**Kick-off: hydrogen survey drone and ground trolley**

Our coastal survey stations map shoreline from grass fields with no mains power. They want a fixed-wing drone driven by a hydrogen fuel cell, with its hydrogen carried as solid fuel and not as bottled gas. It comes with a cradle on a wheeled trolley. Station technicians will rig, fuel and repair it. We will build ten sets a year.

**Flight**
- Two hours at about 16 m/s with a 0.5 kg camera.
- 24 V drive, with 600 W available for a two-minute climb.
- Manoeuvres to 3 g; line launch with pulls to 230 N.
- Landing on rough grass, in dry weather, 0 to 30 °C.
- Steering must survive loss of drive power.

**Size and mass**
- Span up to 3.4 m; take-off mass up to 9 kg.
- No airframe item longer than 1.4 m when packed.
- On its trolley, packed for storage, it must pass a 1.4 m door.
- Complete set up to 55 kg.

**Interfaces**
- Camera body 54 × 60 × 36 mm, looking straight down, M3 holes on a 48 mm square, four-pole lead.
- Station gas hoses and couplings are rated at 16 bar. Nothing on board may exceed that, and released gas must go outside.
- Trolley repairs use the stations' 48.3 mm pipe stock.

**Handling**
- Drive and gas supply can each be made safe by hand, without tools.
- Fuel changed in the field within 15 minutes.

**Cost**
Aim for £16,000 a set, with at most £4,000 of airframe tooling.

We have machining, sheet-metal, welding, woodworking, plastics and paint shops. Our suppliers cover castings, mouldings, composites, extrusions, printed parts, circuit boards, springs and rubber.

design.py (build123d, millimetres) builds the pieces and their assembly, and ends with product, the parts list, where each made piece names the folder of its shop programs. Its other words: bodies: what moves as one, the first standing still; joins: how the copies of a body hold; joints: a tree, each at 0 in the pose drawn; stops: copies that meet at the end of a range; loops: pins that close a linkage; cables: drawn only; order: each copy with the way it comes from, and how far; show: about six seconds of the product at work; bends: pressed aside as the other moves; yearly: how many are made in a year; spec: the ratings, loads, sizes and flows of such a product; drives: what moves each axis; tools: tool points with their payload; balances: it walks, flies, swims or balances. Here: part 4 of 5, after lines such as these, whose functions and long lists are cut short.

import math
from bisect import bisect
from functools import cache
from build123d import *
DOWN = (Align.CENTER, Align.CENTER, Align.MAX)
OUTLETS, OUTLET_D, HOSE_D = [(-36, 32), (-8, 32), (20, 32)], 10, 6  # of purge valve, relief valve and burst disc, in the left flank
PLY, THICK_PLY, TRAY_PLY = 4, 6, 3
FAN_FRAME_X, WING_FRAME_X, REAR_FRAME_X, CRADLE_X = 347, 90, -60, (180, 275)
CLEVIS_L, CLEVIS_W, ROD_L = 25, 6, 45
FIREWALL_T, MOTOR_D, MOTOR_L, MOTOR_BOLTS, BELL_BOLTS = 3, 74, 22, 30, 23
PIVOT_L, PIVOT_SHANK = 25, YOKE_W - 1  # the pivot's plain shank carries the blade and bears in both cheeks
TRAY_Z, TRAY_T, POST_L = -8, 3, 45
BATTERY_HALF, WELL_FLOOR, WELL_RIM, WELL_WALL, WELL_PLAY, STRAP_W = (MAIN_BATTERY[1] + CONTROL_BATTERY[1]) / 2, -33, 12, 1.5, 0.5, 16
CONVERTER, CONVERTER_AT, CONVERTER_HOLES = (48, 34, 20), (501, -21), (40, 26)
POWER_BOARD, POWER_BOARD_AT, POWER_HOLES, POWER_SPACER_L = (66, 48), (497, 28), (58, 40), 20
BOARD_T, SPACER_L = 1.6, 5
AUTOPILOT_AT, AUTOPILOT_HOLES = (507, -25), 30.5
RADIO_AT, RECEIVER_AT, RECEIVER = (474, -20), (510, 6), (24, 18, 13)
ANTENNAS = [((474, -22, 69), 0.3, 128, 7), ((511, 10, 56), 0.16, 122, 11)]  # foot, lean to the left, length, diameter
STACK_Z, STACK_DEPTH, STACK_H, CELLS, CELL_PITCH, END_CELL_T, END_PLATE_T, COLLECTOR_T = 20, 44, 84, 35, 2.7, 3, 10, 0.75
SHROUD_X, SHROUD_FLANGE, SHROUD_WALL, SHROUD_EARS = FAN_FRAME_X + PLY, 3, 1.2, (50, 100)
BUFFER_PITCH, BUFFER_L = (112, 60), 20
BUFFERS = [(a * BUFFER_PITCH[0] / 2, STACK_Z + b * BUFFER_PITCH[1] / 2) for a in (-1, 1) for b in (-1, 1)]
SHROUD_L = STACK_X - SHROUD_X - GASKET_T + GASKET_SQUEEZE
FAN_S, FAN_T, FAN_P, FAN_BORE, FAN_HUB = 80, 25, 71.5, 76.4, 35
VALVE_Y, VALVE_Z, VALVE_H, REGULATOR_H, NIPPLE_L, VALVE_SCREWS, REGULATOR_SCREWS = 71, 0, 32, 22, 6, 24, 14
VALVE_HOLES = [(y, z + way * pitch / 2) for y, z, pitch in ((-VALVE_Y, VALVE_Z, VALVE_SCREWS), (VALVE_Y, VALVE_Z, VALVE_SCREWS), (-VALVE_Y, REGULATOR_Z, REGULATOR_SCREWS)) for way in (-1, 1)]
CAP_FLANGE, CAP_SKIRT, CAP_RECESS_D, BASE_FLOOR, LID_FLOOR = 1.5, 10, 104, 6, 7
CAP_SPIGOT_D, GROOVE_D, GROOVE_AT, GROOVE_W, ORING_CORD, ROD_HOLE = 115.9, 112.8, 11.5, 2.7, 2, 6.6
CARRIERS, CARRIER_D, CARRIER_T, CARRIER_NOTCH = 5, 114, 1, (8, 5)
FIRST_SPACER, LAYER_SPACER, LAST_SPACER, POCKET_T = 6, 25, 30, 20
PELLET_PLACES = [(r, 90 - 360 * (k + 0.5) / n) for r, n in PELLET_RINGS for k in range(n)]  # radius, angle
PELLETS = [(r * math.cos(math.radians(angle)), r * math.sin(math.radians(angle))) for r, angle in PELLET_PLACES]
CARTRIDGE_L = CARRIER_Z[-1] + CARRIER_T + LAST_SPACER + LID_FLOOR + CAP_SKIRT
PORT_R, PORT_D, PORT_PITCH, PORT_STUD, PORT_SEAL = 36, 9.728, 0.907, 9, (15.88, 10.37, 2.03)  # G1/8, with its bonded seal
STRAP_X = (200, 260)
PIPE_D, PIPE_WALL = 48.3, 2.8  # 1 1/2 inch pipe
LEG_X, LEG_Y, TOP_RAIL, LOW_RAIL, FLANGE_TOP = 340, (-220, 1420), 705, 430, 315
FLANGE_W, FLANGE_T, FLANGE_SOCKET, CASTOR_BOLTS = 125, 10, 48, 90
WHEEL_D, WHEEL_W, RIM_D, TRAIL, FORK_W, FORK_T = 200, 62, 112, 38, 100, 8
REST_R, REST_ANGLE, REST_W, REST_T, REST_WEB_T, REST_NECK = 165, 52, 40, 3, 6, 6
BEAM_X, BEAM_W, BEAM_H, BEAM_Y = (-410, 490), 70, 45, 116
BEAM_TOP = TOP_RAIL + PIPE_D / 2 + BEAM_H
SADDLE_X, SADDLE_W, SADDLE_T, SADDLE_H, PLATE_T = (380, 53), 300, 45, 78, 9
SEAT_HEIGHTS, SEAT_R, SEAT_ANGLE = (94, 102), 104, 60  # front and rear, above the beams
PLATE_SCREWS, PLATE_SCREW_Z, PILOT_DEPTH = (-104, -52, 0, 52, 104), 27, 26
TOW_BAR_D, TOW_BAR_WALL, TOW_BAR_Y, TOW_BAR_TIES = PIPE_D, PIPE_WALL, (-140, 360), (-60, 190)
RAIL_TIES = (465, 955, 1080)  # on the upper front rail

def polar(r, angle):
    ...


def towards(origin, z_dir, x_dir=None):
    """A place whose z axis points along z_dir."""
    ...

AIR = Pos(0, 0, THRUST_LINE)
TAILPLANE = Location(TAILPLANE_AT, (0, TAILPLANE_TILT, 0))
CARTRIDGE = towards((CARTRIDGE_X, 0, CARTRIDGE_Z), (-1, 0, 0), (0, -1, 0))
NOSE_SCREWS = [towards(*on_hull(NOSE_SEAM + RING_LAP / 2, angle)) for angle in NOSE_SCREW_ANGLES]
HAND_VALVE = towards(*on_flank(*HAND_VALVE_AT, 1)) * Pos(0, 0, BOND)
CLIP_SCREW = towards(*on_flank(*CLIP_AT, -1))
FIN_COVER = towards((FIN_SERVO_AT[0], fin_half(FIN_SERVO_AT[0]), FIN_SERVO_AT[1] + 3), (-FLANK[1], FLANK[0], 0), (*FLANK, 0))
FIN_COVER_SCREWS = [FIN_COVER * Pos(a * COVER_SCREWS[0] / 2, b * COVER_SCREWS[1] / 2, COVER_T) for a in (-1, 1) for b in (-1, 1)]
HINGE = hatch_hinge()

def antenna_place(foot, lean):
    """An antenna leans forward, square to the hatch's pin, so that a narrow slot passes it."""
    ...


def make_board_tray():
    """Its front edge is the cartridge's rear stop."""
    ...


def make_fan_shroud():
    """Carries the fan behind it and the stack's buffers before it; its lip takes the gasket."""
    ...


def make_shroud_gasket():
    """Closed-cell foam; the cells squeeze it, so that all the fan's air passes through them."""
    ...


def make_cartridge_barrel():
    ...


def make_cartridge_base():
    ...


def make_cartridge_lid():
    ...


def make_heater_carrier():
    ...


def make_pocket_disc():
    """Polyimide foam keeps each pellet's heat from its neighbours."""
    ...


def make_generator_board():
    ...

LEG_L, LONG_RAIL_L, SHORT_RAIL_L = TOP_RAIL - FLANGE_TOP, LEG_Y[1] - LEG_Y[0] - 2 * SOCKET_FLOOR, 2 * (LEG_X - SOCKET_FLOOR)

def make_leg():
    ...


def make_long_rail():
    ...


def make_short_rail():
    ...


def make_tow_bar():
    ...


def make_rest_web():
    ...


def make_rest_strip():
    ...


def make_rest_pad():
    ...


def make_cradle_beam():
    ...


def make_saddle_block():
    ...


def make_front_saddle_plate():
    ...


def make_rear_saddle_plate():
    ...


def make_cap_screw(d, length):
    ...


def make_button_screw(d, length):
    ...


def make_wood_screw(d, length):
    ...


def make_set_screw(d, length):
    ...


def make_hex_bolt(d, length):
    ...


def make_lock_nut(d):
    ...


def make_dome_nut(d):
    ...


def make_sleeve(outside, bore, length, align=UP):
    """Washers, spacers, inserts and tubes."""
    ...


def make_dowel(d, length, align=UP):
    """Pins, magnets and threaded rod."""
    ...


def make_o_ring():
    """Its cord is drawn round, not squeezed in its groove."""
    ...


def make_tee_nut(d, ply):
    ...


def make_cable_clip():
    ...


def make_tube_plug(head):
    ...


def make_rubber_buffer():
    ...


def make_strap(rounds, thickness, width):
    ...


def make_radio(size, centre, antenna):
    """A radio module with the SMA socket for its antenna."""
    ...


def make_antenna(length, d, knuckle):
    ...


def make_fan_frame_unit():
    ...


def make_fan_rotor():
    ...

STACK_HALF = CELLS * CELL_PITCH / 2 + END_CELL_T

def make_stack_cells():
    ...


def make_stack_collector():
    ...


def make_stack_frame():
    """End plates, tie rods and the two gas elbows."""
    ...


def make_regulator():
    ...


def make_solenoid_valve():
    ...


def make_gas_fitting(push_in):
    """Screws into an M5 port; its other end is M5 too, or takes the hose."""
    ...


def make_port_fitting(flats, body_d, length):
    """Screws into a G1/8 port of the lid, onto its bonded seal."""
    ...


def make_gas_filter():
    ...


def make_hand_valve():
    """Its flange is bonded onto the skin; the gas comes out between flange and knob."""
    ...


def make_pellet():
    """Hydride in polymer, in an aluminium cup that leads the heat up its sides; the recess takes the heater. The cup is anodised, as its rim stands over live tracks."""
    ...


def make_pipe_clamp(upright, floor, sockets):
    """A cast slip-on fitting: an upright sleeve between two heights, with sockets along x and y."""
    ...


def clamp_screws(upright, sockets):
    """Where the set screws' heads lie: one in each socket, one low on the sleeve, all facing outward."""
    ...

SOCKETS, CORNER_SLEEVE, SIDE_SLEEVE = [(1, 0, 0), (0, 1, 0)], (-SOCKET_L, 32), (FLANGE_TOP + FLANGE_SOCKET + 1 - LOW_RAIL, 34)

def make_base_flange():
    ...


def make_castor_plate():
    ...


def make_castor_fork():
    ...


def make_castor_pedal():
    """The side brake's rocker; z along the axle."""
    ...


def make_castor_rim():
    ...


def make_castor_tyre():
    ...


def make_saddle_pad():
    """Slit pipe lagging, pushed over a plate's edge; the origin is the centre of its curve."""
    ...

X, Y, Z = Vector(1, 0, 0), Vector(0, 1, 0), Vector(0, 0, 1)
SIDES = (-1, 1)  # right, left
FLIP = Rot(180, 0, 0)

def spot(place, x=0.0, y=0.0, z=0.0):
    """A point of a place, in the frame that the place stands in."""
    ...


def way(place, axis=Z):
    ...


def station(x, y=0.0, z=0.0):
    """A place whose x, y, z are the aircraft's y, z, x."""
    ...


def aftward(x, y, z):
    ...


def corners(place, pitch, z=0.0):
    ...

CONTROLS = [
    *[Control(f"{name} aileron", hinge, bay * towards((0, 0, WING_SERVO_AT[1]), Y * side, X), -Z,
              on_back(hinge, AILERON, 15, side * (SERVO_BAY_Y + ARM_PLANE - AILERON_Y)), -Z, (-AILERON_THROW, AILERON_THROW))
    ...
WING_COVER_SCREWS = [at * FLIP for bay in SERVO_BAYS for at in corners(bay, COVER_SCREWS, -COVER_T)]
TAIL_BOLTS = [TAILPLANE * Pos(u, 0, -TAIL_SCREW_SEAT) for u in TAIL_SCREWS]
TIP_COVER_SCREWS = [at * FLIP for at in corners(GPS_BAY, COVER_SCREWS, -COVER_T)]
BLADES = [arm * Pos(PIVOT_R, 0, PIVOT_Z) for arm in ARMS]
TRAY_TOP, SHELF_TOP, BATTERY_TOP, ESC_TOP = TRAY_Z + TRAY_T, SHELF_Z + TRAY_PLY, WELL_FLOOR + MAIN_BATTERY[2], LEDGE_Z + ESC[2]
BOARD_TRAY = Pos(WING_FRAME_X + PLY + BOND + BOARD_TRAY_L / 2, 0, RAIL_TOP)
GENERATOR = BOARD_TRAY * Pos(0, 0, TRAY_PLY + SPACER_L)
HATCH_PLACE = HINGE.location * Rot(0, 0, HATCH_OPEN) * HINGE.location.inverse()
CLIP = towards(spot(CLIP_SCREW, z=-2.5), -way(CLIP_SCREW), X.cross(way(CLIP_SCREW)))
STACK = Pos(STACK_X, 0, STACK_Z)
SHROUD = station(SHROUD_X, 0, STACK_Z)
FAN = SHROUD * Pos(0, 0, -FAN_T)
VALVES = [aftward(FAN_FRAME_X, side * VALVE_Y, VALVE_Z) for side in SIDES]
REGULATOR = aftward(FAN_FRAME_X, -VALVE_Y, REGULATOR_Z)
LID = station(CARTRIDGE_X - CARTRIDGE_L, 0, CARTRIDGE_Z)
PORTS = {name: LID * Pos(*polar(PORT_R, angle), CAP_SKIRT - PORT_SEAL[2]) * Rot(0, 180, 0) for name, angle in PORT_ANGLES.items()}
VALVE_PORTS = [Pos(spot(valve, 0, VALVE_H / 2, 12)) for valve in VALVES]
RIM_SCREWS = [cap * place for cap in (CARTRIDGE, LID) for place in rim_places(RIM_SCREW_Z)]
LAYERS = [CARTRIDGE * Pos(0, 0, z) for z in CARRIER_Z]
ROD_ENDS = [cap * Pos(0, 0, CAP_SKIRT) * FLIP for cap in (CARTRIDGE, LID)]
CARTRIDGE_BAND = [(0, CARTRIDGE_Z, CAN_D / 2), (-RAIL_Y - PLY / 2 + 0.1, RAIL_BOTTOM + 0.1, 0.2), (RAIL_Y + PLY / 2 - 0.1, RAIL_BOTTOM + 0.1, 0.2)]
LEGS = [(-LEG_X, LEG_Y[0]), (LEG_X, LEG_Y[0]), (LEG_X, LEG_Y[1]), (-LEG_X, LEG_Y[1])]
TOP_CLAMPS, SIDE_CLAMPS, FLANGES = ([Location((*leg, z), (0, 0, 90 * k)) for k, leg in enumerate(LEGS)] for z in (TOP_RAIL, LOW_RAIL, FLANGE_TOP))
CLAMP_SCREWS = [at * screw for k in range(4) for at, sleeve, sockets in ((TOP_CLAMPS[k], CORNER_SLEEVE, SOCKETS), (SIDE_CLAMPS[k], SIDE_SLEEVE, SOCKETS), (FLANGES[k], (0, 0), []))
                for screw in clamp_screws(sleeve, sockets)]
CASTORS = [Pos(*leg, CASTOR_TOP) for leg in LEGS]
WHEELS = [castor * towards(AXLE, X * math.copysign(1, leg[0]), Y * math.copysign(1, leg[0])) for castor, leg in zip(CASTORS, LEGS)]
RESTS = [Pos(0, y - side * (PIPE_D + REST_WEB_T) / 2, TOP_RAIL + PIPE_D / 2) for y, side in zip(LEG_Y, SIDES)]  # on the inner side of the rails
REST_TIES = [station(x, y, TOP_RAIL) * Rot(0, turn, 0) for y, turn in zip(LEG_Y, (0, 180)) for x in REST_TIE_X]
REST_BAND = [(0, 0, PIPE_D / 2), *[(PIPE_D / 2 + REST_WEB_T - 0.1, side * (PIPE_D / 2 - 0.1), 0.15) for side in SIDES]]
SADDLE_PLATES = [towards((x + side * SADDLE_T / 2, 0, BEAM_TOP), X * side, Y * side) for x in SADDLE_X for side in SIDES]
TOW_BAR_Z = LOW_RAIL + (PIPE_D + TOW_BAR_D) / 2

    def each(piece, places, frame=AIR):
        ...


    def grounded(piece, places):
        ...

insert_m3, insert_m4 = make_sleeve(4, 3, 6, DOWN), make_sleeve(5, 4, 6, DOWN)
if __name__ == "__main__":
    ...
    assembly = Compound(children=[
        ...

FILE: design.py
        AIR * Pos(*RADIO_AT, SHELF_TOP) * make_radio((18, 30, 26), RADIO_AT, ANTENNAS[0]),  # Telemetry radio-1
        AIR * antenna_place(*ANTENNAS[0][:2]) * make_antenna(*ANTENNAS[0][2:], 14),  # Telemetry antenna-1
        AIR * Pos(*RECEIVER_AT, SHELF_TOP) * make_radio(RECEIVER, RECEIVER_AT, ANTENNAS[1]),  # Receiver-1
        AIR * antenna_place(*ANTENNAS[1][:2]) * make_antenna(*ANTENNAS[1][2:], 12),  # Receiver antenna-1
        AIR * CLIP_SCREW * make_button_screw(3, 10),  # Clip screw-1
        AIR * CLIP * make_cable_clip(),  # Cable clip-1
        AIR * CLIP_SCREW * Pos(0, 0, -4.5) * FLIP * make_lock_nut(3),  # Clip nut-1
        # fuel cell and gas path
        AIR * STACK * make_stack_cells(),  # Stack cells-1
        AIR * STACK * make_stack_frame(),  # Stack frame-1
        *each(make_stack_collector(), [STACK * Pos(0, side * (STACK_HALF + COLLECTOR_T / 2), 0) for side in SIDES]),  # Stack collector

        *each(make_rubber_buffer(), [station(SHROUD_X + SHROUD_FLANGE, *at) for at in BUFFERS]),  # Stack buffer
        *each(make_cap_screw(3, 8), [aftward(SHROUD_X, *at) for at in BUFFERS]),  # Buffer screw
        AIR * SHROUD * make_fan_shroud(),  # Fan shroud-1
        AIR * SHROUD * Pos(0, 0, SHROUD_L) * make_shroud_gasket(),  # Shroud gasket-1
        *each(make_button_screw(4, 10), corners(SHROUD, SHROUD_EARS, SHROUD_FLANGE)),  # Shroud screw
        *each(make_tee_nut(4, PLY), corners(SHROUD, SHROUD_EARS, -PLY)),  # Shroud nut
        *each(insert_m4, [at * FLIP for at in corners(SHROUD, (FAN_P, FAN_P))]),  # Shroud insert
        AIR * FAN * make_fan_frame_unit(),  # Fan-1
        AIR * FAN * make_fan_rotor(),  # Fan rotor-1
        *each(make_cap_screw(4, 30), [at * FLIP for at in corners(FAN, (FAN_P, FAN_P))]),  # Fan screw
        AIR * REGULATOR * make_regulator(),  # Regulator-1
        *each(make_solenoid_valve(), VALVES),  # Solenoid valve
        AIR * VALVE_PORTS[0] * make_gas_fitting(False),  # Gas nipple-1
        AIR * VALVE_PORTS[1] * make_gas_fitting(True),  # Purge fitting-1
        AIR * HAND_VALVE * make_hand_valve(),  # Hand valve-1
        *each(make_cap_screw(3, 8), [station(FAN_FRAME_X + PLY, *at) for at in VALVE_HOLES]),  # Valve screw
        AIR * BOARD_TRAY * make_board_tray(),  # Board tray-1
        AIR * GENERATOR * make_generator_board(),  # Generator board-1
        # pellet cartridge
        AIR * CARTRIDGE * make_cartridge_base(),  # Cartridge base-1
        AIR * CARTRIDGE * Pos(0, 0, CAP_FLANGE) * make_cartridge_barrel(),  # Cartridge barrel-1
        AIR * LID * make_cartridge_lid(),  # Cartridge lid-1
        *each(make_o_ring(), [cap * Pos(0, 0, GROOVE_AT + GROOVE_W / 2) for cap in (CARTRIDGE, LID)]),  # Cap seal
        *each(make_button_screw(4, 8), RIM_SCREWS),  # Rim screw
        AIR * CARTRIDGE * Pos(0, 0, CARTRIDGE_L / 2 + 85) * make_dowel(6, 170, DOWN),  # Tie rod-1
        *each(make_sleeve(11, 6.2, 1.3), ROD_ENDS),  # Rod seal
        *each(make_dome_nut(6), [at * Pos(0, 0, 1.3) for at in ROD_ENDS]),  # Rod nut
        AIR * LAYERS[0] * make_sleeve(10, 6.4, FIRST_SPACER, DOWN),  # First spacer-1
        *each(make_sleeve(10, 6.4, LAYER_SPACER, DOWN), LAYERS[1:]),  # Layer spacer
        AIR * LAYERS[-1] * Pos(0, 0, CARRIER_T) * make_sleeve(10, 6.4, LAST_SPACER),  # Last spacer-1
        *each(make_heater_carrier(), LAYERS),  # Heater carrier
        *each(make_pocket_disc(), [layer * Pos(0, 0, CARRIER_T) for layer in LAYERS]),  # Pocket disc
        *each(make_pellet(), [layer * Rot(0, 0, angle) * Pos(r, 0, CARRIER_T) for layer in LAYERS for r, angle in PELLET_PLACES]),  # Pellet
        *each(make_sleeve(*PORT_SEAL, DOWN), PORTS.values()),  # Port seal
        AIR * PORTS["filter"] * make_gas_filter(),  # Gas filter-1
        AIR * PORTS["sensor"] * make_port_fitting(14, 13, 26),  # Pressure sensor-1
        AIR * PORTS["fill"] * make_port_fitting(14, 11, 24),  # Fill coupling-1
        AIR * PORTS["connector"] * make_port_fitting(14, 12, 20),  # Cartridge connector-1
        AIR * PORTS["relief"] * make_port_fitting(14, 13, 30),  # Relief valve-1
        AIR * PORTS["burst"] * make_port_fitting(17, 12, 22),  # Burst disc-1
        *each(make_strap(CARTRIDGE_BAND, 1.2, STRAP_W), [station(x) for x in STRAP_X]),  # Cartridge strap
        # trolley
        *grounded(make_leg(), [Pos(*leg, FLANGE_TOP + LEG_L / 2) for leg in LEGS]),  # Leg
        *grounded(make_short_rail(), [towards((0, y, z), X) for y in LEG_Y for z in (TOP_RAIL, LOW_RAIL)]),  # Short rail
        *grounded(make_long_rail(), [towards((side * LEG_X, sum(LEG_Y) / 2, z), Y) for side in SIDES for z in (TOP_RAIL, LOW_RAIL)]),  # Long rail
        *grounded(make_pipe_clamp(CORNER_SLEEVE, 0, SOCKETS), TOP_CLAMPS),  # Corner clamp
        *grounded(make_pipe_clamp(SIDE_SLEEVE, None, SOCKETS), SIDE_CLAMPS),  # Side clamp
        *grounded(make_base_flange(), FLANGES),  # Base flange
        *grounded(make_set_screw(10, 10), CLAMP_SCREWS),  # Clamp screw
        *grounded(make_castor_plate(), CASTORS),  # Castor plate
        *grounded(make_castor_fork(), CASTORS),  # Castor fork
        *grounded(make_castor_pedal(), [wheel * Pos(0, 0, FORK_W / 2) for wheel in WHEELS]),  # Castor pedal
        *grounded(make_castor_rim(), WHEELS),  # Castor rim
        *grounded(make_castor_tyre(), WHEELS),  # Castor tyre
        *grounded(make_hex_bolt(8, 25), [at for castor in CASTORS for at in corners(castor, (CASTOR_BOLTS,) * 2, FLANGE_T)]),  # Castor bolt
        *grounded(make_lock_nut(8), [at * FLIP for castor in CASTORS for at in corners(castor, (CASTOR_BOLTS,) * 2, -5)]),  # Castor nut
        *grounded(make_rest_web(), [rest * towards((0, REST_WEB_T / 2, 0), -Y, X) for rest in RESTS]),  # Rest web
        *grounded(make_rest_strip(), [rest * Pos(0, 0, REST_NECK + REST_T + REST_R) for rest in RESTS]),  # Rest strip
        *grounded(make_rest_pad(), [rest * Pos(0, 0, REST_NECK + REST_T + REST_R) for rest in RESTS]),  # Rest pad
        *grounded(make_strap(REST_BAND, 1.5, 7.6), REST_TIES),  # Rest tie
        towards((LEG_X, sum(TOW_BAR_Y) / 2, TOW_BAR_Z), Y) * make_tow_bar(),  # Tow bar-1
        towards((LEG_X, TOW_BAR_Y[0], TOW_BAR_Z), -Y) * make_tube_plug(11),  # Tow bar knob-1
        towards((LEG_X, TOW_BAR_Y[1], TOW_BAR_Z), Y) * make_tube_plug(4),  # Tow bar plug-1
        *grounded(make_strap([(0, LOW_RAIL, PIPE_D / 2), (0, TOW_BAR_Z, TOW_BAR_D / 2)], 1.5, 7.6), [towards((LEG_X, y, 0), -Y, X) for y in TOW_BAR_TIES]),  # Tow bar tie
        *grounded(make_sleeve(PIPE_D + 2.6, PIPE_D, 4.8), [towards((LEG_X, y, TOP_RAIL), Y) for y in RAIL_TIES]),  # Rail tie
        *grounded(make_cradle_beam(), [Pos(0, side * BEAM_Y, BEAM_TOP - BEAM_H) for side in SIDES]),  # Cradle beam
        *grounded(make_saddle_block(), [Pos(x, 0, BEAM_TOP) for x in SADDLE_X]),  # Saddle block
        *grounded(make_wood_screw(6, 70), [Pos(x, side * BEAM_Y, BEAM_TOP - BEAM_H + 0.2) * FLIP for x in SADDLE_X for side in SIDES]),  # Beam screw
        *grounded(make_front_saddle_plate(), SADDLE_PLATES[:2]),  # Front saddle plate
        *grounded(make_rear_saddle_plate(), SADDLE_PLATES[2:]),  # Rear saddle plate
        *grounded(make_wood_screw(5, 30), [plate * Pos(y, PLATE_SCREW_Z, PLATE_T - 0.2) for plate in SADDLE_PLATES for y in PLATE_SCREWS]),  # Plate screw
        *grounded(make_saddle_pad(), [plate * Pos(0, SEAT_HEIGHTS[k // 2] + SEAT_R, PLATE_T / 2) for k, plate in enumerate(SADDLE_PLATES)]),  # Saddle pad
    ])


# ======== The product

def names(piece, count=1, first=1):
    return [f"{piece}-{k}" for k in range(first, first + count)]


def each_of(*pieces, k=1):
    return [f"{piece}-{k}" for piece in pieces]


def on_ground(point):
    return list(spot(AIR, *Vector(point)))


def made(material, finish, folder=None, **more):
    return dict(material=material, finish=finish, **({"folder": folder} if folder else {}), **more)


def unit(name, material, finish, grams, threads=(), **more):
    return dict(bought=name, material=material, finish=finish, grams=grams, **({"threads": list(threads)} if threads else {}), **more)


def thread(d, start, end, male=False):
    pitch = {2.5: 0.45, 3: 0.5, 4: 0.7, 5: 0.8, 10: 1.5, PORT_D: PORT_PITCH}[d]
    return {"male": male, "d": d, "pitch": pitch, "from": list(start), "to": list(end)}


ORANGE, GREY, CHARCOAL, BLACK, WHITE = "#f4500f paint", "#7d8494 paint", "#26272b paint", "black paint", "white paint"
BIRCH, NYLON, FOAM, ALLOY = made("plywood", "birch"), made("PA12", "white plastic"), made("foam", "#8a8672 plastic"), made("aluminium 6061-T6", "aluminium")
SERVO = "digital thin wing servo 30 x 10, coreless motor, steel gears 250:1, ball-raced output, 7.4 V, 0.7 N m"
OUTRUNNER = "brushless outrunner motor 7408, 340 KV, 22 V 700 W, two ball bearings, with index sensor"
FUEL_CELL = "air-cooled PEM fuel cell stack, 35 cells, 200 W, 20 to 35 V, with thermistor"
FAN_NAME = "high-pressure axial fan 80 x 80 x 25 with brushless motor, 24 V 5.8 W, 7400 rpm, 120 m3/h, 175 Pa"
CASTOR = "swivel castor with side brake, pneumatic tyre 200 x 62, 100 kg"
PORT_THREAD = [thread(PORT_D, (0, 0, 0), (0, 0, -PORT_STUD), True)]


def clamp_threads(sleeve, sockets):
    return [thread(10, at.position, spot(at, z=-9.8)) for at in clamp_screws(sleeve, sockets)]


def standoff(length, depth, grams):
    threads = [thread(3, (0, 0, 0), (0, 0, -8), True), thread(3, (0, 0, length), (0, 0, length - depth))]
    return unit(f"hexagon standoff M3 x {length}, male-female", "aluminium", "aluminium", grams, threads)


def gas_threads(pitch, port_y):
    return [*[thread(3, (0, side * pitch / 2, 0), (0, side * pitch / 2, 6)) for side in SIDES], thread(5, (0, port_y, 12), (0, port_y - math.copysign(6, port_y), 12))]


MADE = {
    "Right shell": made("PC-ABS", CHARCOAL), "Left shell": made("PC-ABS", CHARCOAL),
    "Nose": made("PA12", ORANGE, inside="white plastic"), "Hatch": made("PA12", ORANGE, inside="white plastic"),
    "Payload tray": made("PA12", ORANGE, inside="white plastic"), "Shroud gasket": made("foam", "black rubber"),
    "Fairing": made("PA12", ORANGE), "Tail cone": made("PA12", ORANGE, inside="black plastic"), "Fin": made("PA12", ORANGE), "Nose ring": NYLON, "Latch block": NYLON,
    **dict.fromkeys(["Fan frame", "Wing frame", "Rear frame", "Rear cradle", "Front cradle", "Keel", "Spine", "Cartridge rail", "Wing rail",
                     "Avionics shelf", "Board tray"], BIRCH), "Tailplane end rib": made("plywood", GREY),
    **dict.fromkeys(["Centre skin", "Right panel skin", "Left panel skin", "Aileron skin", "Tailplane skin", "Elevator skin", "Wing servo cover"], made("PC", GREY)),
    "Rudder skin": made("PC", BLACK), "Fin servo cover": made("PC", ORANGE), "Tip cover": made("PC", ORANGE, "fin_servo_cover"),
    **dict.fromkeys(["Centre core", "Panel core", "Aileron core", "Tailplane core", "Elevator core", "Rudder core"], FOAM),
    "Pocket disc": FOAM,  # polyimide foam, good for 250 C
    **dict.fromkeys(["Centre block", "Centre end rib", "Panel root rib", "Servo frame", "Tailplane block", "Fan shroud", "Battery tray"], NYLON),
    "Right wing tip": made("PA12", ORANGE), "Left wing tip": made("PA12", ORANGE),
    "Wing rear spar": made("spruce", "spruce"), "Tailplane rear spar": made("spruce", "spruce"),
    "Incidence pin": made("stainless steel 303", "stainless steel"),
    "Aileron hinge strip": made("fabric", "#7d8494 fabric", flexible=True), "Elevator hinge strip": made("fabric", "#7d8494 fabric", flexible=True),
    "Rudder hinge strip": made("fabric", "black fabric", flexible=True),  # the strips are aramid tape
    "Horn": made("PA12", ORANGE), "Rudder horn": made("PA12", "white plastic", "horn"),
    "Firewall": made("aluminium 6061-T6", BLACK), "Yoke": made("aluminium 7075-T6", BLACK),
    "Propeller adapter": made("aluminium 7075-T6", BLACK),
    **dict.fromkeys(["Cartridge base", "Cartridge barrel", "Cartridge lid", "Leg", "Short rail", "Long rail"], ALLOY),
    **dict.fromkeys(["Heater carrier", "Generator board", "Power board"], made("FR4", "green")),
    "Rest web": made("aluminium 5052-H32", "aluminium"), "Rest strip": made("aluminium 5052-H32", "aluminium"), "Rest pad": made("rubber EPDM", "black rubber"),
    "Tow bar": made("aluminium 6061-T6", BLACK),
    "Cradle beam": made("pine", WHITE), "Saddle block": made("pine", WHITE),
    "Front saddle plate": made("plywood", WHITE), "Rear saddle plate": made("plywood", WHITE),
}
STANDARD = {
    "Hatch pin": "ISO2338 2x40", "Magnet": "MAGNET 6x3", "Nose ring insert": "INSERT M3x4", "Nose screw": "ISO7380 M3x6",
    "Latch insert": "INSERT M4x6", "Fin insert": "INSERT M4x6", "Shroud insert": "INSERT M4x6", "Rib insert": "INSERT M3x6", "Tray insert": "INSERT M3x6",
    "Firewall insert": "INSERT M3x6", "Payload insert": "INSERT M3x6", "Eye insert": "INSERT M5x10", "Firewall screw": "ISO10642 M3x8", "Stop pin": "ISO2338 3x18",
    "Tray screw": "ISO7380 M3x8", "Payload screw": "ISO7380 M3x8", "Converter screw": "ISO7380 M3x8", "Post nut": "ISO10511 M3", "Shroud screw": "ISO7380 M4x10", "Rim screw": "ISO7380 M4x8",
    "Wing bolt": "ISO7380 M5x20", "Wing dowel": "ISO2338 6x30", "Panel lock screw": "ISO4026 M3x10", "Tailplane screw": "ISO4762 M4x16",
    "Cover screw": "TAPPING 2.2x6.5", "Servo screw": "TAPPING 2.2x6.5", "Clevis clip": "DIN6799 1.5", "Clevis nut": "ISO4032 M2.5", "Push rod": f"ROD M2.5x{ROD_L}",
    "Motor screw": "ISO4762 M4x8", "Adapter screw": "ISO4762 M3x8", "Drive pin": "ISO2338 2x10", "Propeller nut": "DIN1587 M8",
    "Blade nut": "ISO10511 M3", "Board screw": "ISO7380 M3x5", "Board nut": "ISO10511 M3", "Shelf screw": "ISO7380 M3x8",
    "Autopilot screw": "ISO7380 M3x10", "Clip screw": "ISO7380 M3x10", "Clip nut": "ISO10511 M3", "Buffer screw": "ISO4762 M3x8", "Fan screw": "ISO4762 M4x30",
    "Valve screw": "ISO4762 M3x8", "Tie rod": "ROD M6x170 A4-80", "Rod nut": "DIN1587 M6",
    "Clamp screw": "ISO4026 M10x10", "Castor bolt": "ISO4017 M8x25", "Castor nut": "ISO7040 M8", "Beam screw": "WOOD 6x70", "Plate screw": "WOOD 5x30",
}
FINISHES = {"Nose screw": ORANGE, "Tie rod": "stainless steel", **dict.fromkeys(["Wing bolt", "Tailplane screw", "Clip screw", "Adapter screw", "Propeller nut", "Blade nut"], "blackened steel")}
UNITS = {
    "Tow eye": unit("collar eye bolt M5 x 10, forged", "steel", "blackened steel", 8, [thread(5, (0, 0, 0), (0, 0, -10), True)]),
    **dict.fromkeys(["Rear antenna brush", "Front antenna brush"], unit("self-adhesive brush seal, nylon bristles, cut to length", "PA6", "black fabric", 1, flexible=True)),
    "Payload window": unit("optical window 44 x 2", "glass", "clear", 8),
    "Thumb screw": unit("knurled thumb screw M4 x 14, aluminium", "aluminium", "red paint", 2, [thread(4, (0, 0, 0), (0, 0, -14), True)]),
    "Wing nut": unit("tee nut M5", "steel", "zinc steel", 2, [thread(5, (0, 0, -1), (0, 0, THICK_PLY - 0.5))]),
    "Shroud nut": unit("tee nut M4", "steel", "zinc steel", 1.5, [thread(4, (0, 0, -1), (0, 0, PLY - 0.5))]),
    "Centre spar": unit("roll-wrapped carbon tube 22 x 20.1 x 1000, telescopes over 20", "carbon fibre", "black plastic", 100),
    "Panel spar": unit("roll-wrapped carbon tube 20 x 18 x 1090", "carbon fibre", "black plastic", 100),
    "Tailplane spar": unit("pultruded carbon tube 6 x 4 x 640", "carbon fibre", "black plastic", 15),
    "Wing socket": unit("keyed wing socket, 7 poles, 5 A", "PA6", "green plastic", 3), "Wing plug": unit("keyed wing plug, 7 poles, 5 A", "PA6", "green plastic", 3),
    **dict.fromkeys(["Harness socket", "Harness plug"], unit("keyed, latching plug and socket, 7 poles, 5 A", "PA6", "green plastic", 3)),
    **dict.fromkeys(["Tail socket", "Tail plug"], unit("keyed blind-mating plug and socket, 3 poles, 5 A", "PA6", "green plastic", 1)),
    "Pitot probe": unit("pitot-static probe 4 mm with airspeed sensor, 5 V", "aluminium", "aluminium", 12),
    "Servo": unit(SERVO, "aluminium", "black plastic", 25), "Servo output": unit(SERVO, "aluminium", "black plastic", 3),
    "Clevis": unit("nylon clevis M2.5, pin 2", "PA6", "white plastic", 0.6, [thread(2.5, (0, 0, 10), (0, 0, CLEVIS_L))]),
    "Clevis pin": unit("headed clevis pin 2 x 7.5, grooved for DIN 6799 1.5", "stainless steel", "stainless steel", 0.25),
    "Motor base": unit(OUTRUNNER, "aluminium", BLACK, 50, [thread(4, (*at, 0), (*at, 5)) for at in (polar(MOTOR_BOLTS / 2, 45 + 90 * k) for k in range(4))]),
    "Motor windings": unit(OUTRUNNER, "copper", "copper", 150),
    "Motor bell": unit(OUTRUNNER, "steel", BLACK, 110, [thread(3, (*at, MOTOR_L), (*at, MOTOR_L - 6)) for at in (polar(BELL_BOLTS / 2, 45 + 90 * k) for k in range(4))]),
    "Propeller washer": unit("wedge-locking washer pair M8, 16.6 x 8.7 x 2", "stainless steel", "blackened steel", 2),
    "Blade": unit("folding propeller blade 18 x 10, root 8, pivot 3", "carbon fibre", "black plastic", 21),
    "Blade pivot": unit(f"shanked socket screw M3 x {PIVOT_L}, class 12.9, plain for {PIVOT_SHANK}", "steel", "blackened steel", 1.8,
                        [thread(3, (0, 0, -PIVOT_SHANK), (0, 0, -PIVOT_L), True)]),
    "Post": standoff(POST_L, 8, 3.2), "Power standoff": standoff(POWER_SPACER_L, 8, 1.4), "Board standoff": standoff(SPACER_L, 4, 0.4),
    "Main battery": unit("lithium polymer battery 6S 22.2 V 1350 mAh 45C, charge 6C, with protection, balancer and thermistor", "lithium polymer", "blue plastic", 225),
    "Control battery": unit("lithium polymer battery 2S 7.4 V 3300 mAh, with protection and thermistor", "lithium polymer", "grey plastic", 160),
    "Speed controller": unit("brushless speed controller 60 A, 34 V, with a brake that parks the propeller level and limits set to 29 A and 600 W from the bus and 40 A in the phases",
                             "aluminium", "black plastic", 55),
    "Converter": unit("buck-boost charging converter, 20 to 36 V in, 24.6 V 8 A out, with current limit and reverse block", "aluminium", "aluminium", 70,
                      [thread(3, at.position, spot(at, z=6)) for at in corners(Location(), CONVERTER_HOLES)]),
    "Controller tie": unit("cable tie 3.6 x 140", "PA6", "black plastic", 0.6, flexible=True),
    "Battery strap": unit("hook-and-loop cinch strap 16 x 400, with buckle", "fabric", "black fabric", 6, flexible=True),
    "Cartridge strap": unit("hook-and-loop cinch strap 16 x 550, with buckle", "fabric", "black fabric", 8, flexible=True),
    "Power connector": unit("XT60 male board connector, 60 A", "PA6", "yellow plastic", 3.5), "Power plug": unit("XT60 female plug, 60 A", "PA6", "yellow plastic", 3.5),
    **dict.fromkeys(["Motor socket", "Arming socket"], unit("XT60 female board socket, 60 A", "PA6", "yellow plastic", 3.5)),
    "Motor plug": unit("XT60 male plug, 60 A", "PA6", "yellow plastic", 3.5), "Arming plug": unit("XT60 male loop plug with grip, 60 A", "PA6", "#2a4fb0 plastic", 6),
    "Generator socket": unit("XT30 female board socket, 15 A", "PA6", "yellow plastic", 1), "Generator plug": unit("XT30 male plug with grip, 15 A", "PA6", "red plastic", 2),
    "Autopilot": unit("autopilot with gyros, accelerometers, barometer and 5 V regulator, 7.4 V 2 W", "aluminium", "#d8203c plastic", 40,
                      [thread(3, at.position, spot(at, z=6)) for at in corners(Location(), (AUTOPILOT_HOLES,) * 2)]),
    "Autopilot damper": unit("silicone damper M3 x 3", "silicone", "blue rubber", 0.1),
    "Telemetry radio": unit("telemetry radio 868 MHz with antenna, 5 V 1 W", "aluminium", "black plastic", 22),
    "Telemetry antenna": unit("telemetry radio 868 MHz with antenna, 5 V 1 W", "ABS", "black plastic", 12),
    "Receiver": unit("control receiver 2.4 GHz with antenna, 5 V 0.5 W", "ABS", "black plastic", 14),
    "Receiver antenna": unit("control receiver 2.4 GHz with antenna, 5 V 0.5 W", "ABS", "black plastic", 12),
    "Satellite receiver": unit("satellite receiver with compass, CAN bus, 5 V 0.3 W", "ABS", "white plastic", 18),
    "Payload socket": unit("keyed panel socket, 4 poles at 3 mm pitch, 3 A", "PA6", "white plastic", 2),
    "Cable clip": unit("nylon P-clip 8", "PA6", "black plastic", 0.6),
    "Stack cells": unit(FUEL_CELL, "graphite", "dark grey plastic", 270), "Stack collector": unit(FUEL_CELL, "copper", "gold", 20),
    "Stack frame": unit(FUEL_CELL, "aluminium", "aluminium", 190, [thread(3, (0, y, z - STACK_Z), (8, y, z - STACK_Z)) for y, z in BUFFERS]),
    "Stack buffer": unit("rubber buffer 10 x 20, M3 stud and M3 socket", "rubber NR", "black rubber", 4,
                         [thread(3, (0, 0, 0), (0, 0, 6)), thread(3, (0, 0, BUFFER_L), (0, 0, BUFFER_L + 6), True)]),
    "Fan": unit(FAN_NAME, "PBT-GF30", "black plastic", 70), "Fan rotor": unit(FAN_NAME, "PBT-GF30", "dark grey plastic", 40),
    "Regulator": unit("miniature hydrogen pressure regulator, 16 bar to 0.5 bar, 6 mm push-in inlet, M5 outlet", "aluminium", "aluminium", 38, gas_threads(REGULATOR_SCREWS, -REGULATOR_H / 2)),
    "Solenoid valve": unit("miniature 2/2 solenoid valve for hydrogen, closed at rest, 24 V 1 W, M5 and 6 mm push-in ports", "aluminium", "black plastic", 42, gas_threads(VALVE_SCREWS, VALVE_H / 2)),
    "Gas nipple": unit("swivel double nipple M5, with FKM seals", "brass", "nickel", 3, [thread(5, (0, 0, 0), (0, 0, -4), True), thread(5, (0, 0, NIPPLE_L), (0, 0, NIPPLE_L + 4), True)]),
    "Purge fitting": unit("push-in fitting M5 to 6 mm, with FKM seal", "brass", "nickel", 4, [thread(5, (0, 0, 0), (0, 0, -4), True)]),
    "Cap seal": dict(bought="ORING 112x2", material="rubber FKM", finish="black rubber"),
    "Rod seal": unit("bonded seal M6, FKM", "steel", "zinc steel", 0.6), "Port seal": unit("bonded seal G1/8, FKM", "steel", "zinc steel", 1.2),
    **{piece: unit(f"aluminium spacer M6 x {length}", "aluminium", "aluminium", round(length / 8, 1))
       for piece, length in (("First spacer", FIRST_SPACER), ("Layer spacer", LAYER_SPACER), ("Last spacer", LAST_SPACER))},
    "Pellet": unit("hydrogen storage pellet 16 x 18, 3 g of ammonia borane in polymer, in an anodised aluminium cup", "ammonia borane", "aluminium", 3.5),
    "Gas filter": unit("activated carbon gas filter G1/8, 16 bar, with a self-sealing quick coupling for 6 mm hose", "aluminium", "aluminium", 36, PORT_THREAD),
    "Pressure sensor": unit("pressure sensor 0 to 16 bar, G1/8, 5 V", "stainless steel", "stainless steel", 22, PORT_THREAD),
    "Fill coupling": unit("self-sealing quick coupling G1/8, 16 bar, for 6 mm hose, for purging, filling and emptying", "brass", "nickel", 14, PORT_THREAD),
    "Hand valve": unit("flanged hand valve for hydrogen, 16 bar, bore 2, stays as turned, 6 mm push-in inlet, outlet under the knob", "aluminium", "red paint", 14),
    "Cartridge connector": unit("gas-tight keyed connector, 8 poles, G1/8, 16 bar", "brass", "nickel", 14, PORT_THREAD),
    "Relief valve": unit("spring-loaded relief valve 12 bar, G1/8, 6 mm push-in vent", "aluminium", "aluminium", 14, PORT_THREAD),
    "Burst disc": unit("burst disc 15 bar, within 5%, G1/8, 6 mm push-in vent", "stainless steel", "stainless steel", 22, PORT_THREAD),
    "Corner clamp": unit("slip-on three-way elbow for 48.3 pipe", "aluminium", "aluminium", 620, clamp_threads(CORNER_SLEEVE, SOCKETS)),
    "Side clamp": unit("slip-on side outlet tee for 48.3 pipe", "aluminium", "aluminium", 460, clamp_threads(SIDE_SLEEVE, SOCKETS)),
    "Base flange": unit("slip-on square base flange for 48.3 pipe", "aluminium", "aluminium", 540, clamp_threads((0, 0), [])),
    "Castor plate": unit(CASTOR, "steel", "zinc steel", 750), "Castor fork": unit(CASTOR, "steel", "zinc steel", 1450), "Castor pedal": unit(CASTOR, "steel", "zinc steel", 125),
    "Castor rim": unit(CASTOR, "PP", "white plastic", 320), "Castor tyre": unit(CASTOR, "rubber", "black rubber", 480),
    "Tow bar knob": unit("ribbed tube plug 48.3, domed", "LDPE", "#f4500f plastic", 20), "Tow bar plug": unit("ribbed tube plug 48.3", "LDPE", "black plastic", 15),
    "Hose grommet": unit("grommet for a 10 hole, bore 6", "rubber EPDM", "black rubber", 0.5),
    "Tow bar tie": unit("cable tie 7.6 x 370", "PA6", "black plastic", 5, flexible=True),
    "Rail tie": unit("cable tie 4.8 x 200", "PA6", "black plastic", 1.3, flexible=True),
    "Rest tie": unit("cable tie 7.6 x 300", "PA6", "black plastic", 4, flexible=True),
    "Saddle pad": unit("slit foam pipe lagging 15 x 15, 220 long", "foam", "#6a6c74 plastic", 8),
}
PIECES = {
    **{piece: {"folder": piece.lower().replace(" ", "_"), **entry} for piece, entry in MADE.items()},
    **{piece: {"bought": name, **({"finish": FINISHES[piece]} if piece in FINISHES else {})} for piece, name in STANDARD.items()},
    **UNITS,
}


def put(copies, coming=None, travel=60, **more):
    """A step of the assembly; one copy, or several that don't touch."""
    step = {"put": [copies] if isinstance(copies, str) else list(copies), **more}
    return step if coming is None else {**step, "from": list(coming), "travel": travel}


def along(copies, *moves):
    """The same along several straight moves, from its place outward."""
    return put(copies, path=[list(move) for move in moves])


def driven(piece, places, first=1, travel=20):
    """Fasteners that each come in along their own z axis; those that come the same way share a step."""
    steps = {}
    for k, place in enumerate(places):
        steps.setdefault(tuple(round(v, 6) for v in way(place)), []).append(f"{piece}-{first + k}")
    return [put(copies, coming, travel) for coming, copies in steps.items()]


def group(name, *steps):
    return {"group": name, "steps": list(steps)}


def bonded(host, *copies, how="glue"):
    return [[copy, host, how] for copy in copies]


def link_steps(k):
    """Screws the two clevises onto the rod of a control, and pins them to arm and horn."""
    control, (arm_end, horn_end) = CONTROLS[k], names("Clevis", 2, 2 * k + 1)
    nuts = [put(nut, run, 25) for nut, run in zip(names("Clevis nut", 2, 2 * k + 1), (-control.run, control.run))]
    return [group(f"{control.name} link", put(f"Push rod-{k + 1}"), *nuts, put(arm_end, -control.run, 20), put(horn_end, control.run, 20)),
            put(f"@{control.name} link", way(control.arm, X), 40), put(names("Clevis pin", 2, 2 * k + 1), control.axis, 12),
            *[put(clip, way(pin, X), 6) for clip, pin in zip(names("Clevis clip", 2, 2 * k + 1), control.pins)]]


def servo_steps(k):
    control = CONTROLS[k]
    return [put(each_of("Servo", "Servo output", k=k + 1), control.screw_way, 50), *driven("Servo screw", control.screws, 2 * k + 1)]


def surface_steps(k, surface, horn, copy=1):
    """Skins a control surface, hinges it and gives it its horn."""
    control = CONTROLS[k]
    core, skin, strip = each_of(f"{surface} core", f"{surface} skin", f"{surface} hinge strip", k=copy)
    return [group(control.name, put(skin), put(core, way(control.hinge, Y), 900), put(horn, way(control.horn), 30)),
            put(f"@{control.name}", -way(control.hinge, X), 100), put(strip, way(control.hinge), 30)]


def panel_steps(k):
    name, out, n = ("Right", "Left")[k], Y * SIDES[k], k + 1
    sensor = [put("Pitot probe-1", X, 40)] if k == 0 else [
        group("tip cover", put("Tip cover-1"), put("Satellite receiver-1", Z, 20)), put("@tip cover", -Z, 30), *driven("Cover screw", TIP_COVER_SCREWS, 13)]
    return group(f"{name} panel", put(f"Panel spar-{n}"), put(f"Panel root rib-{n}", -out, 250), put(f"Incidence pin-{n}", -out, 40), put(f"Wing plug-{n}", -out, 40),
                 put(f"Panel core-{2 * k + 1}", out, 900), put(f"Servo frame-{n}", out, 500), put(f"Panel core-{2 * k + 2}", out, 450), put(f"Wing rear spar-{n}", -X, 30),
                 put(f"{name} panel skin-1", out, 1100), put(f"{name} wing tip-1", out, 40), *sensor,
                 *servo_steps(k), put(f"Wing servo cover-{n}", -Z, 40), *driven("Cover screw", WING_COVER_SCREWS[4 * k:4 * k + 4], 4 * k + 1),
                 *surface_steps(k, "Aileron", f"Horn-{n}", n), *link_steps(k))


def leg_steps(k):
    n = k + 1
    return group(f"leg {n}", put(f"Base flange-{n}"), put(each_of("Castor plate", "Castor fork", "Castor pedal", "Castor rim", "Castor tyre", k=n), -Z),
                 put(names("Castor bolt", 4, 4 * k + 1), Z, 40), put(names("Castor nut", 4, 4 * k + 1), -Z, 12),
                 put(f"Leg-{n}", Z, 60), put(f"Side clamp-{n}", Z, 400), put(f"Corner clamp-{n}", Z, 90))


def end_steps(k, aft_leg, front_leg):
    n = k + 1
    return [leg_steps(aft_leg), leg_steps(front_leg),
            group(f"rest {n}", put(f"Rest web-{n}"), put(f"Rest strip-{n}", Z), put(f"Rest pad-{n}", Z),
                  put(f"Short rail-{2 * k + 1}", Y * SIDES[k]), put(names("Rest tie", 2, 2 * k + 1), in_place="tied")),
            group(f"trolley end {n}", put(f"@leg {aft_leg + 1}"), put(f"@rest {n}", X), put(f"Short rail-{2 * k + 2}", X), put(f"@leg {front_leg + 1}", X))]


def layer_steps(k):
    n = k + 1
    return [group(f"layer {n}", put(f"Heater carrier-{n}"), put(f"Pocket disc-{n}", -X, 30), put(names("Pellet", len(PELLETS), k * len(PELLETS) + 1), -X, 30)),
            put(f"@layer {n}", -X, 180), put(f"Layer spacer-{n}" if n < CARRIERS else "Last spacer-1", -X, 180)]


def board_steps(standoff, first):
    """The standoffs of a board, with their nuts under the tray."""
    return [put(names(standoff, 4), Z, 20), put(names("Board nut", 4, first), -Z, 15)]


# The tail's leads are laid in the right shell before the left one closes it. Batteries and plugs go in last, through the hatch.
ORDER = [
    *end_steps(0, 0, 1), *end_steps(1, 3, 2),
    put("@trolley end 1"), put(names("Long rail", 4), Y), put("@trolley end 2", Y), *driven("Clamp screw", CLAMP_SCREWS),
    group("tow bar", put("Tow bar-1"), put("Tow bar knob-1", -Y, 20), put("Tow bar plug-1", Y, 20)), put("@tow bar", Z), put(names("Tow bar tie", 2), in_place="tied"),
    put(names("Rail tie", len(RAIL_TIES)), in_place="tied"),
    group("cradle", put(names("Cradle beam", 2)), put(names("Saddle block", 2), Z), put(names("Beam screw", 4), -Z, 80),
          put(["Front saddle plate-1", "Rear saddle plate-1"], -X), put(["Front saddle plate-2", "Rear saddle plate-2"], X),
          *driven("Plate screw", [plate for plate in SADDLE_PLATES for _ in PLATE_SCREWS], travel=40), put(names("Saddle pad", 4), Z, 90)),
    put("@cradle", Z, 100),

    group("stack", put(["Stack cells-1", "Stack frame-1", *names("Stack collector", 2)]), put(names("Stack buffer", 4), -X, 15)),
    group("fuel cell", put("Fan shroud-1"), put(names("Shroud insert", 4), -X, 15), put("Shroud gasket-1", X, 15), put("@stack", X, 30), put(names("Buffer screw", 4), -X, 20),
          put(["Fan-1", "Fan rotor-1"], -X, 30), put(names("Fan screw", 4), -X, 40)),
    group("supply valve", put("Solenoid valve-1"), put("Gas nipple-1", Z, 15), put("Regulator-1", Z, 15)),
    group("purge valve", put("Solenoid valve-2"), put("Purge fitting-1", Z, 15)),
    group("fan frame", put("Fan frame-1"), group("latch", put("Latch block-1"), put("Latch insert-1", Z, 15)), put("@latch", X), put(names("Shroud nut", 4), -X, 15),
          put("@supply valve", -X, 30), put("@purge valve", -X, 30), put(names("Valve screw", 6), X, 20)),
    group("wing rails", put("Wing frame-1"), put(names("Wing rail", 2), X, 20), put(names("Wing nut", 2), -Z, 15), put(names("Cartridge rail", 2), X, 20)),
    group("tail cone", put("Tail cone-1"), put("Fin-1", Z), put(names("Fin insert", 2), way(TAILPLANE), 20), put("Tail socket-1", way(TAILPLANE), 30),
          *servo_steps(3), put("Fin servo cover-1", way(FIN_COVER), 20),
          *driven("Cover screw", FIN_COVER_SCREWS, 9), *surface_steps(3, "Rudder", "Rudder horn-1"), *link_steps(3)),
    group("nose ring", put("Nose ring-1"), *driven("Nose ring insert", NOSE_SCREWS, travel=10)),
    group("cartridge", put("Cartridge base-1"), put("Cap seal-1", in_place="opened"), put("Tie rod-1", -X, 180), put("Rod seal-1", X, 20), put("Rod nut-1", X, 20),
          put("First spacer-1", -X, 180), *[step for k in range(CARRIERS) for step in layer_steps(k)], put("Cartridge barrel-1", -X, 180),
          group("lid", put("Cartridge lid-1"), put("Cap seal-2", in_place="opened"), put(names("Port seal", len(PORTS)), -X, 15),
                put(each_of("Gas filter", "Pressure sensor", "Fill coupling", "Cartridge connector", "Relief valve", "Burst disc"), -X, 20)),
          put("@lid", -X, 40), put("Rod seal-2", -X, 20), put("Rod nut-2", -X, 20), *driven("Rim screw", RIM_SCREWS, travel=15)),
    group("generator tray", put("Board tray-1"), *board_steps("Board standoff", 5)),

    group("power board", put("Power board-1"), put([*names("Power connector", 2), *each_of("Motor socket", "Arming socket", "Generator socket")], Z, 20)),
    group("battery tray", put("Battery tray-1"), put("Payload socket-1", -Z, 20), put("Converter-1", Z, 30), put(names("Converter screw", 4), -Z, 20),
          put(names("Post", 4), Z, 20), put(names("Post nut", 4), -Z, 15), *board_steps("Power standoff", 1), put("@power board", Z, 40), put(names("Board screw", 4), Z, 40)),
    group("avionics", put("Avionics shelf-1"), put(names("Autopilot damper", 4), Z, 15), put("Autopilot-1", Z, 30), put(names("Autopilot screw", 4), -Z, 20),
          put(["Telemetry radio-1", "Telemetry antenna-1"], Z), put(["Receiver-1", "Receiver antenna-1"], Z)),
    group("payload tray", put("Payload tray-1"), put(names("Payload insert", 4), Z, 20), put("Payload window-1", Z, 30)),
    group("hatch", put("Hatch-1"), put(names("Magnet", 2, 3), way(HATCH_PLACE, -Z), 15), put(each_of("Rear antenna brush", "Front antenna brush"), way(HATCH_PLACE, -Z), 40)),
    group("nose", put("Nose-1"), put(names("Tray insert", 4), Z, 120), put(names("Payload insert", 2, 5), -Z, 20), put(names("Magnet", 2), Z, 20),
          put("Eye insert-1", -Z, 20), put("Tow eye-1", -Z, 20), put(names("Firewall insert", 4), X, 20), put("Firewall-1", X), put(names("Firewall screw", 4), X, 20),
          put(each_of("Motor base", "Motor windings", "Motor bell"), X), put(names("Motor screw", 4), -X, 220),
          along("Speed controller-1", Z * 2, X * -180), put(names("Controller tie", 2), in_place="tied"),
          put("Clip screw-1", way(CLIP_SCREW), 20), along("Cable clip-1", way(CLIP_SCREW) * -14, X * -170), along("Clip nut-1", way(CLIP_SCREW) * -14, X * -170),
          along("@battery tray", Z * 2, X * -150), put(names("Tray screw", 4), Z, 120), put("@avionics", Z, 90), put(names("Shelf screw", 4), Z, 80),
          put("@hatch", HINGE.x_dir, 40), put("Hatch pin-1", HINGE.z_dir, 45), put("@payload tray", -Z, 40), put(names("Payload screw", 2), -Z, 20)),
    group("centre section", put("Centre spar-1"), put("Centre block-1", Y, 600),
          *[step for n, side in zip((1, 2), SIDES) for step in (put(f"Centre core-{n}", Y * side, 450), put(f"Centre end rib-{n}", Y * side, 40),
                                                                put(f"Rib insert-{n}", -Z, 15), put(f"Wing socket-{n}", Y * side, 40))],
          put("Centre skin-1", Y, 1050), put(names("Wing dowel", 2), X, 40)),
    panel_steps(0), panel_steps(1),
    group("tailplane", put("Tailplane spar-1"), put("Tailplane block-1", Y, 380), put("Tailplane core-1", -Y, 330), put("Tailplane core-2", Y, 330),
          put("Tailplane end rib-1", -Y, 20), put("Tailplane end rib-2", Y, 20), put("Tailplane rear spar-1", -way(TAILPLANE, X), 20), put("Tailplane skin-1", Y, 680),
          put("Tail plug-1", -way(TAILPLANE), 20), *servo_steps(2), *surface_steps(2, "Elevator", "Horn-3"), *link_steps(2)),
    group("yoke", put("Yoke-1"), put(names("Stop pin", 2), Z, 25), put("Blade-1", Y), put("Blade-2", -Y), *driven("Blade pivot", [towards((0, 0, 0), way(at, Y)) for at in BLADES], travel=35),
          *driven("Blade nut", [towards((0, 0, 0), way(at, -Y)) for at in BLADES])),
    group("aircraft", put("@wing rails"), put(["Rear cradle-1", "Front cradle-1"], -Z), put("@fan frame", X), along("@generator tray", Z * 20, Y * 130), put("Keel-1", -Z),
          put("Rear frame-1", Z, 220), put("Spine-1", Z), put("Right shell-1", -Y, 120), put("@tail cone", Y, 140), put("@nose ring", Y, 200), put("Left shell-1", Y, 120),
          put(names("Hose grommet", len(OUTLETS)), in_place="threaded"), put("Hand valve-1", way(HAND_VALVE), 40), *[put(each_of("Harness socket", "Harness plug", k=n), X, 140) for n in (1, 2)],
          along("@fuel cell", X * 30, Z * 5, X * 110), put(names("Shroud screw", 4), X, 140),
          along("Generator board-1", Z * 10, X * 15, Z * 160), put(names("Board screw", 4, 5), Z, 160),
          put("@cartridge", Z, 200), put(names("Cartridge strap", 2), in_place="tied"), put("@nose", X), *driven("Nose screw", NOSE_SCREWS),
          *[along(battery, Z * 100, X * 60) for battery in each_of("Main battery", "Control battery")], put("Battery strap-1", in_place="tied"),
          put([*names("Power plug", 2), *each_of("Motor plug", "Generator plug", "Arming plug")], Z, 70),
          put("@tailplane", way(TAILPLANE)), *driven("Tailplane screw", TAIL_BOLTS, travel=30),
          along("@centre section", X * -7, Z * 80), put("Fairing-1", Z), put(names("Wing bolt", 2), Z, 40), put("Thumb screw-1", Z, 30),
          put("@Right panel", -Y, 250), put("@Left panel", Y, 250), put(names("Panel lock screw", 2), -Z, 20),
          put("Propeller adapter-1", X), put(names("Adapter screw", 4), X, 50), put("Drive pin-1", X, 30), put("@yoke", X), put("Propeller washer-1", X, 30), put("Propeller nut-1", X, 30)),
    put("@aircraft", Z, 300),
]


def copies_in(steps, name):
    """Every copy that a group of ORDER holds."""
    groups = {}

    def gather(steps):
        found = []
        for step in steps:
            if "group" in step:
                groups[step["group"]] = gather(step["steps"])
            else:
                found += [c for copy in step["put"] for c in (groups[copy[1:]] if copy[0] == "@" else [copy])]
        return found

    gather(steps)
    return groups[name]


SURFACES = [each_of("Aileron skin", "Aileron core", "Horn"), each_of("Aileron skin", "Aileron core", "Horn", k=2),
            ["Elevator skin-1", "Elevator core-1", "Horn-3"], each_of("Rudder skin", "Rudder core", "Rudder horn")]
STRIPS = [("Aileron hinge strip-1", "Right panel skin-1"), ("Aileron hinge strip-2", "Left panel skin-1"), ("Elevator hinge strip-1", "Tailplane skin-1"), ("Rudder hinge strip-1", "Fin-1")]
MOVING = {
    "propeller": [*each_of("Motor bell", "Propeller adapter", "Drive pin", "Yoke", "Propeller washer", "Propeller nut"), *names("Adapter screw", 4), *names("Blade pivot", 2), *names("Blade nut", 2), *names("Stop pin", 2)],
    "blade 1": ["Blade-1"], "blade 2": ["Blade-2"], "fan": ["Fan rotor-1"], "hatch": [*each_of("Hatch", "Rear antenna brush", "Front antenna brush"), *names("Magnet", 2, 3)],
    **{c.name: SURFACES[k] for k, c in enumerate(CONTROLS)},
    **{f"{c.name} servo": [f"Servo output-{k + 1}"] for k, c in enumerate(CONTROLS)},
    **{f"{c.name} link": [f"Push rod-{k + 1}", *[copy for piece in ("Clevis", "Clevis nut", "Clevis pin", "Clevis clip") for copy in names(piece, 2, 2 * k + 1)]] for k, c in enumerate(CONTROLS)},
}
BODIES = {
    "trolley": names("Leg", 4),
    "airframe": [copy for copy in copies_in(ORDER, "aircraft") if not any(copy in body for body in MOVING.values())],
    **MOVING,
    **{f"castor {n}": each_of("Castor fork", "Castor pedal", k=n) for n in range(1, 5)},
    **{f"wheel {n}": each_of("Castor rim", "Castor tyre", k=n) for n in range(1, 5)},
}

FRAMES = each_of("Fan frame", "Wing frame", "Rear frame", "Rear cradle", "Front cradle", "Keel", "Spine")
XT_PAIRS = [*zip(names("Power plug", 2), names("Power connector", 2)), *[each_of(f"{name} plug", f"{name} socket") for name in ("Motor", "Arming", "Generator")]]
# Screws that end in metal are set with threadlocker, those that come out at each flight have a nylon patch; neither is drawn
JOINS = [
    *[join for shell in each_of("Right shell", "Left shell") for join in bonded(shell, *FRAMES, "Nose ring-1", "Tail cone-1", "Latch block-1")],
    *bonded("Right shell-1", "Left shell-1"), *bonded("Left shell-1", "Hand valve-1"), *bonded("Fan frame-1", "Latch block-1"), *bonded("Cartridge rail-1", "Board tray-1"), *bonded("Cartridge rail-2", "Board tray-1"),
    *[join for frame in FRAMES[:2] for join in bonded(frame, *names("Wing rail", 2), *names("Cartridge rail", 2))],
    *[join for cradle in FRAMES[3:5] for join in bonded(cradle, *names("Cartridge rail", 2))], *bonded("Keel-1", *FRAMES[:5]),
    *bonded("Nose-1", *names("Tray insert", 4), *names("Firewall insert", 4), *names("Payload insert", 2, 5), "Eye insert-1", how="press"),
    *bonded("Nose-1", "Hatch pin-1", *names("Magnet", 2)), *bonded("Hatch-1", *names("Magnet", 2, 3), "Rear antenna brush-1", "Front antenna brush-1"),
    *bonded("Payload tray-1", *names("Payload insert", 4), how="press"), *bonded("Payload tray-1", "Payload window-1"), *bonded("Battery tray-1", "Payload socket-1"),
    *bonded("Fan frame-1", *names("Shroud nut", 4), how="press"), *bonded("Fan shroud-1", "Shroud gasket-1"), *bonded("Fin-1", "Tail socket-1"), *bonded("Tailplane block-1", "Tail plug-1"),
    *bonded("Nose ring-1", *names("Nose ring insert", 4), how="press"), *bonded("Latch block-1", "Latch insert-1", how="press"),
    *bonded("Tail cone-1", "Fin-1"), *bonded("Fin-1", *names("Fin insert", 2), how="press"), *bonded("Fan shroud-1", *names("Shroud insert", 4), how="press"),
    *bonded("Centre skin-1", "Centre block-1", *names("Centre core", 2), *names("Centre end rib", 2)),
    *bonded("Centre spar-1", "Centre block-1", *names("Centre core", 2), *names("Centre end rib", 2)), *bonded("Centre block-1", *names("Wing dowel", 2)),
    *[join for n, side in ((1, "Right"), (2, "Left")) for join in (
        *bonded(f"{side} panel skin-1", *each_of("Panel root rib", "Servo frame", "Wing rear spar", k=n), *names("Panel core", 2, 2 * n - 1), f"{side} wing tip-1"),
        *bonded(f"Panel spar-{n}", *each_of("Panel root rib", "Servo frame", k=n), *names("Panel core", 2, 2 * n - 1), f"{side} wing tip-1"),
        *bonded(f"Panel root rib-{n}", *each_of("Incidence pin", "Wing plug", k=n)), *bonded(f"Centre end rib-{n}", f"Wing socket-{n}"),
        [f"Rib insert-{n}", f"Centre end rib-{n}", "press"], [f"Wing nut-{n}", f"Wing rail-{n}", "press"])],
    *bonded("Right wing tip-1", "Pitot probe-1"),
    *bonded("Tailplane skin-1", "Tailplane block-1", "Tailplane rear spar-1", *names("Tailplane core", 2), *names("Tailplane end rib", 2)),
    *bonded("Tailplane spar-1", "Tailplane block-1", *names("Tailplane core", 2)),
    *[join for (skin, core, horn), (strip, fixed) in zip(SURFACES, STRIPS) for join in (*bonded(skin, core, horn, strip), *bonded(fixed, strip))],
    ["Drive pin-1", "Propeller adapter-1", "press"], *bonded("Yoke-1", *names("Stop pin", 2), how="press"),
    *[[plug, socket, "press"] for plug, socket in XT_PAIRS],  # held by their spring contacts and pulled by hand
    *bonded("Avionics shelf-1", *each_of("Telemetry radio", "Receiver")), *bonded("Tip cover-1", "Satellite receiver-1"),  # on foam tape
    *bonded("Fan frame-1", *names("Harness socket", 2)), *bonded("Power board-1", *[socket for _, socket in XT_PAIRS], how="solder"),
    *[["Battery strap-1", copy, "tie"] for copy in each_of("Main battery", "Control battery", "Battery tray")],
    *[[tie, copy, "tie"] for tie in names("Controller tie", 2) for copy in each_of("Speed controller", "Nose")],
    *[[tie, "Long rail-3", "tie"] for tie in names("Rail tie", len(RAIL_TIES))],
    *[[strap, copy, "tie"] for strap in names("Cartridge strap", 2) for copy in ("Cartridge barrel-1", *names("Cartridge rail", 2))],
    *[join for k in range(CARRIERS) for join in bonded(f"Heater carrier-{k + 1}", f"Pocket disc-{k + 1}", *names("Pellet", len(PELLETS), k * len(PELLETS) + 1))],  # ceramic thermal cement, good for 250 C
    *[join for n in (1, 2) for join in (*[[tie, copy, "tie"] for tie in names("Rest tie", 2, 2 * n - 1) for copy in (f"Rest web-{n}", f"Short rail-{2 * n - 1}")], [f"Rest strip-{n}", f"Rest web-{n}", "weld"], [f"Rest pad-{n}", f"Rest strip-{n}", "glue"])],  # TIG
    *bonded("Tow bar-1", "Tow bar knob-1", "Tow bar plug-1", how="press"),
    *[[tie, copy, "tie"] for tie in names("Tow bar tie", 2) for copy in ("Tow bar-1", "Long rail-4")],
    *[[beam, rail, "rests"] for beam in names("Cradle beam", 2) for rail in ("Long rail-1", "Long rail-3")],  # and lashed down with the webbing
    *[[pad, plate, "glue"] for pad, plate in zip(names("Saddle pad", 4), names("Front saddle plate", 2) + names("Rear saddle plate", 2))],
]


def hinge_joint(name, on, at, axis, **more):
    return {"name": name, "type": "hinge", "on": on, "moves": name, "at": on_ground(at), "axis": list(axis), **more}
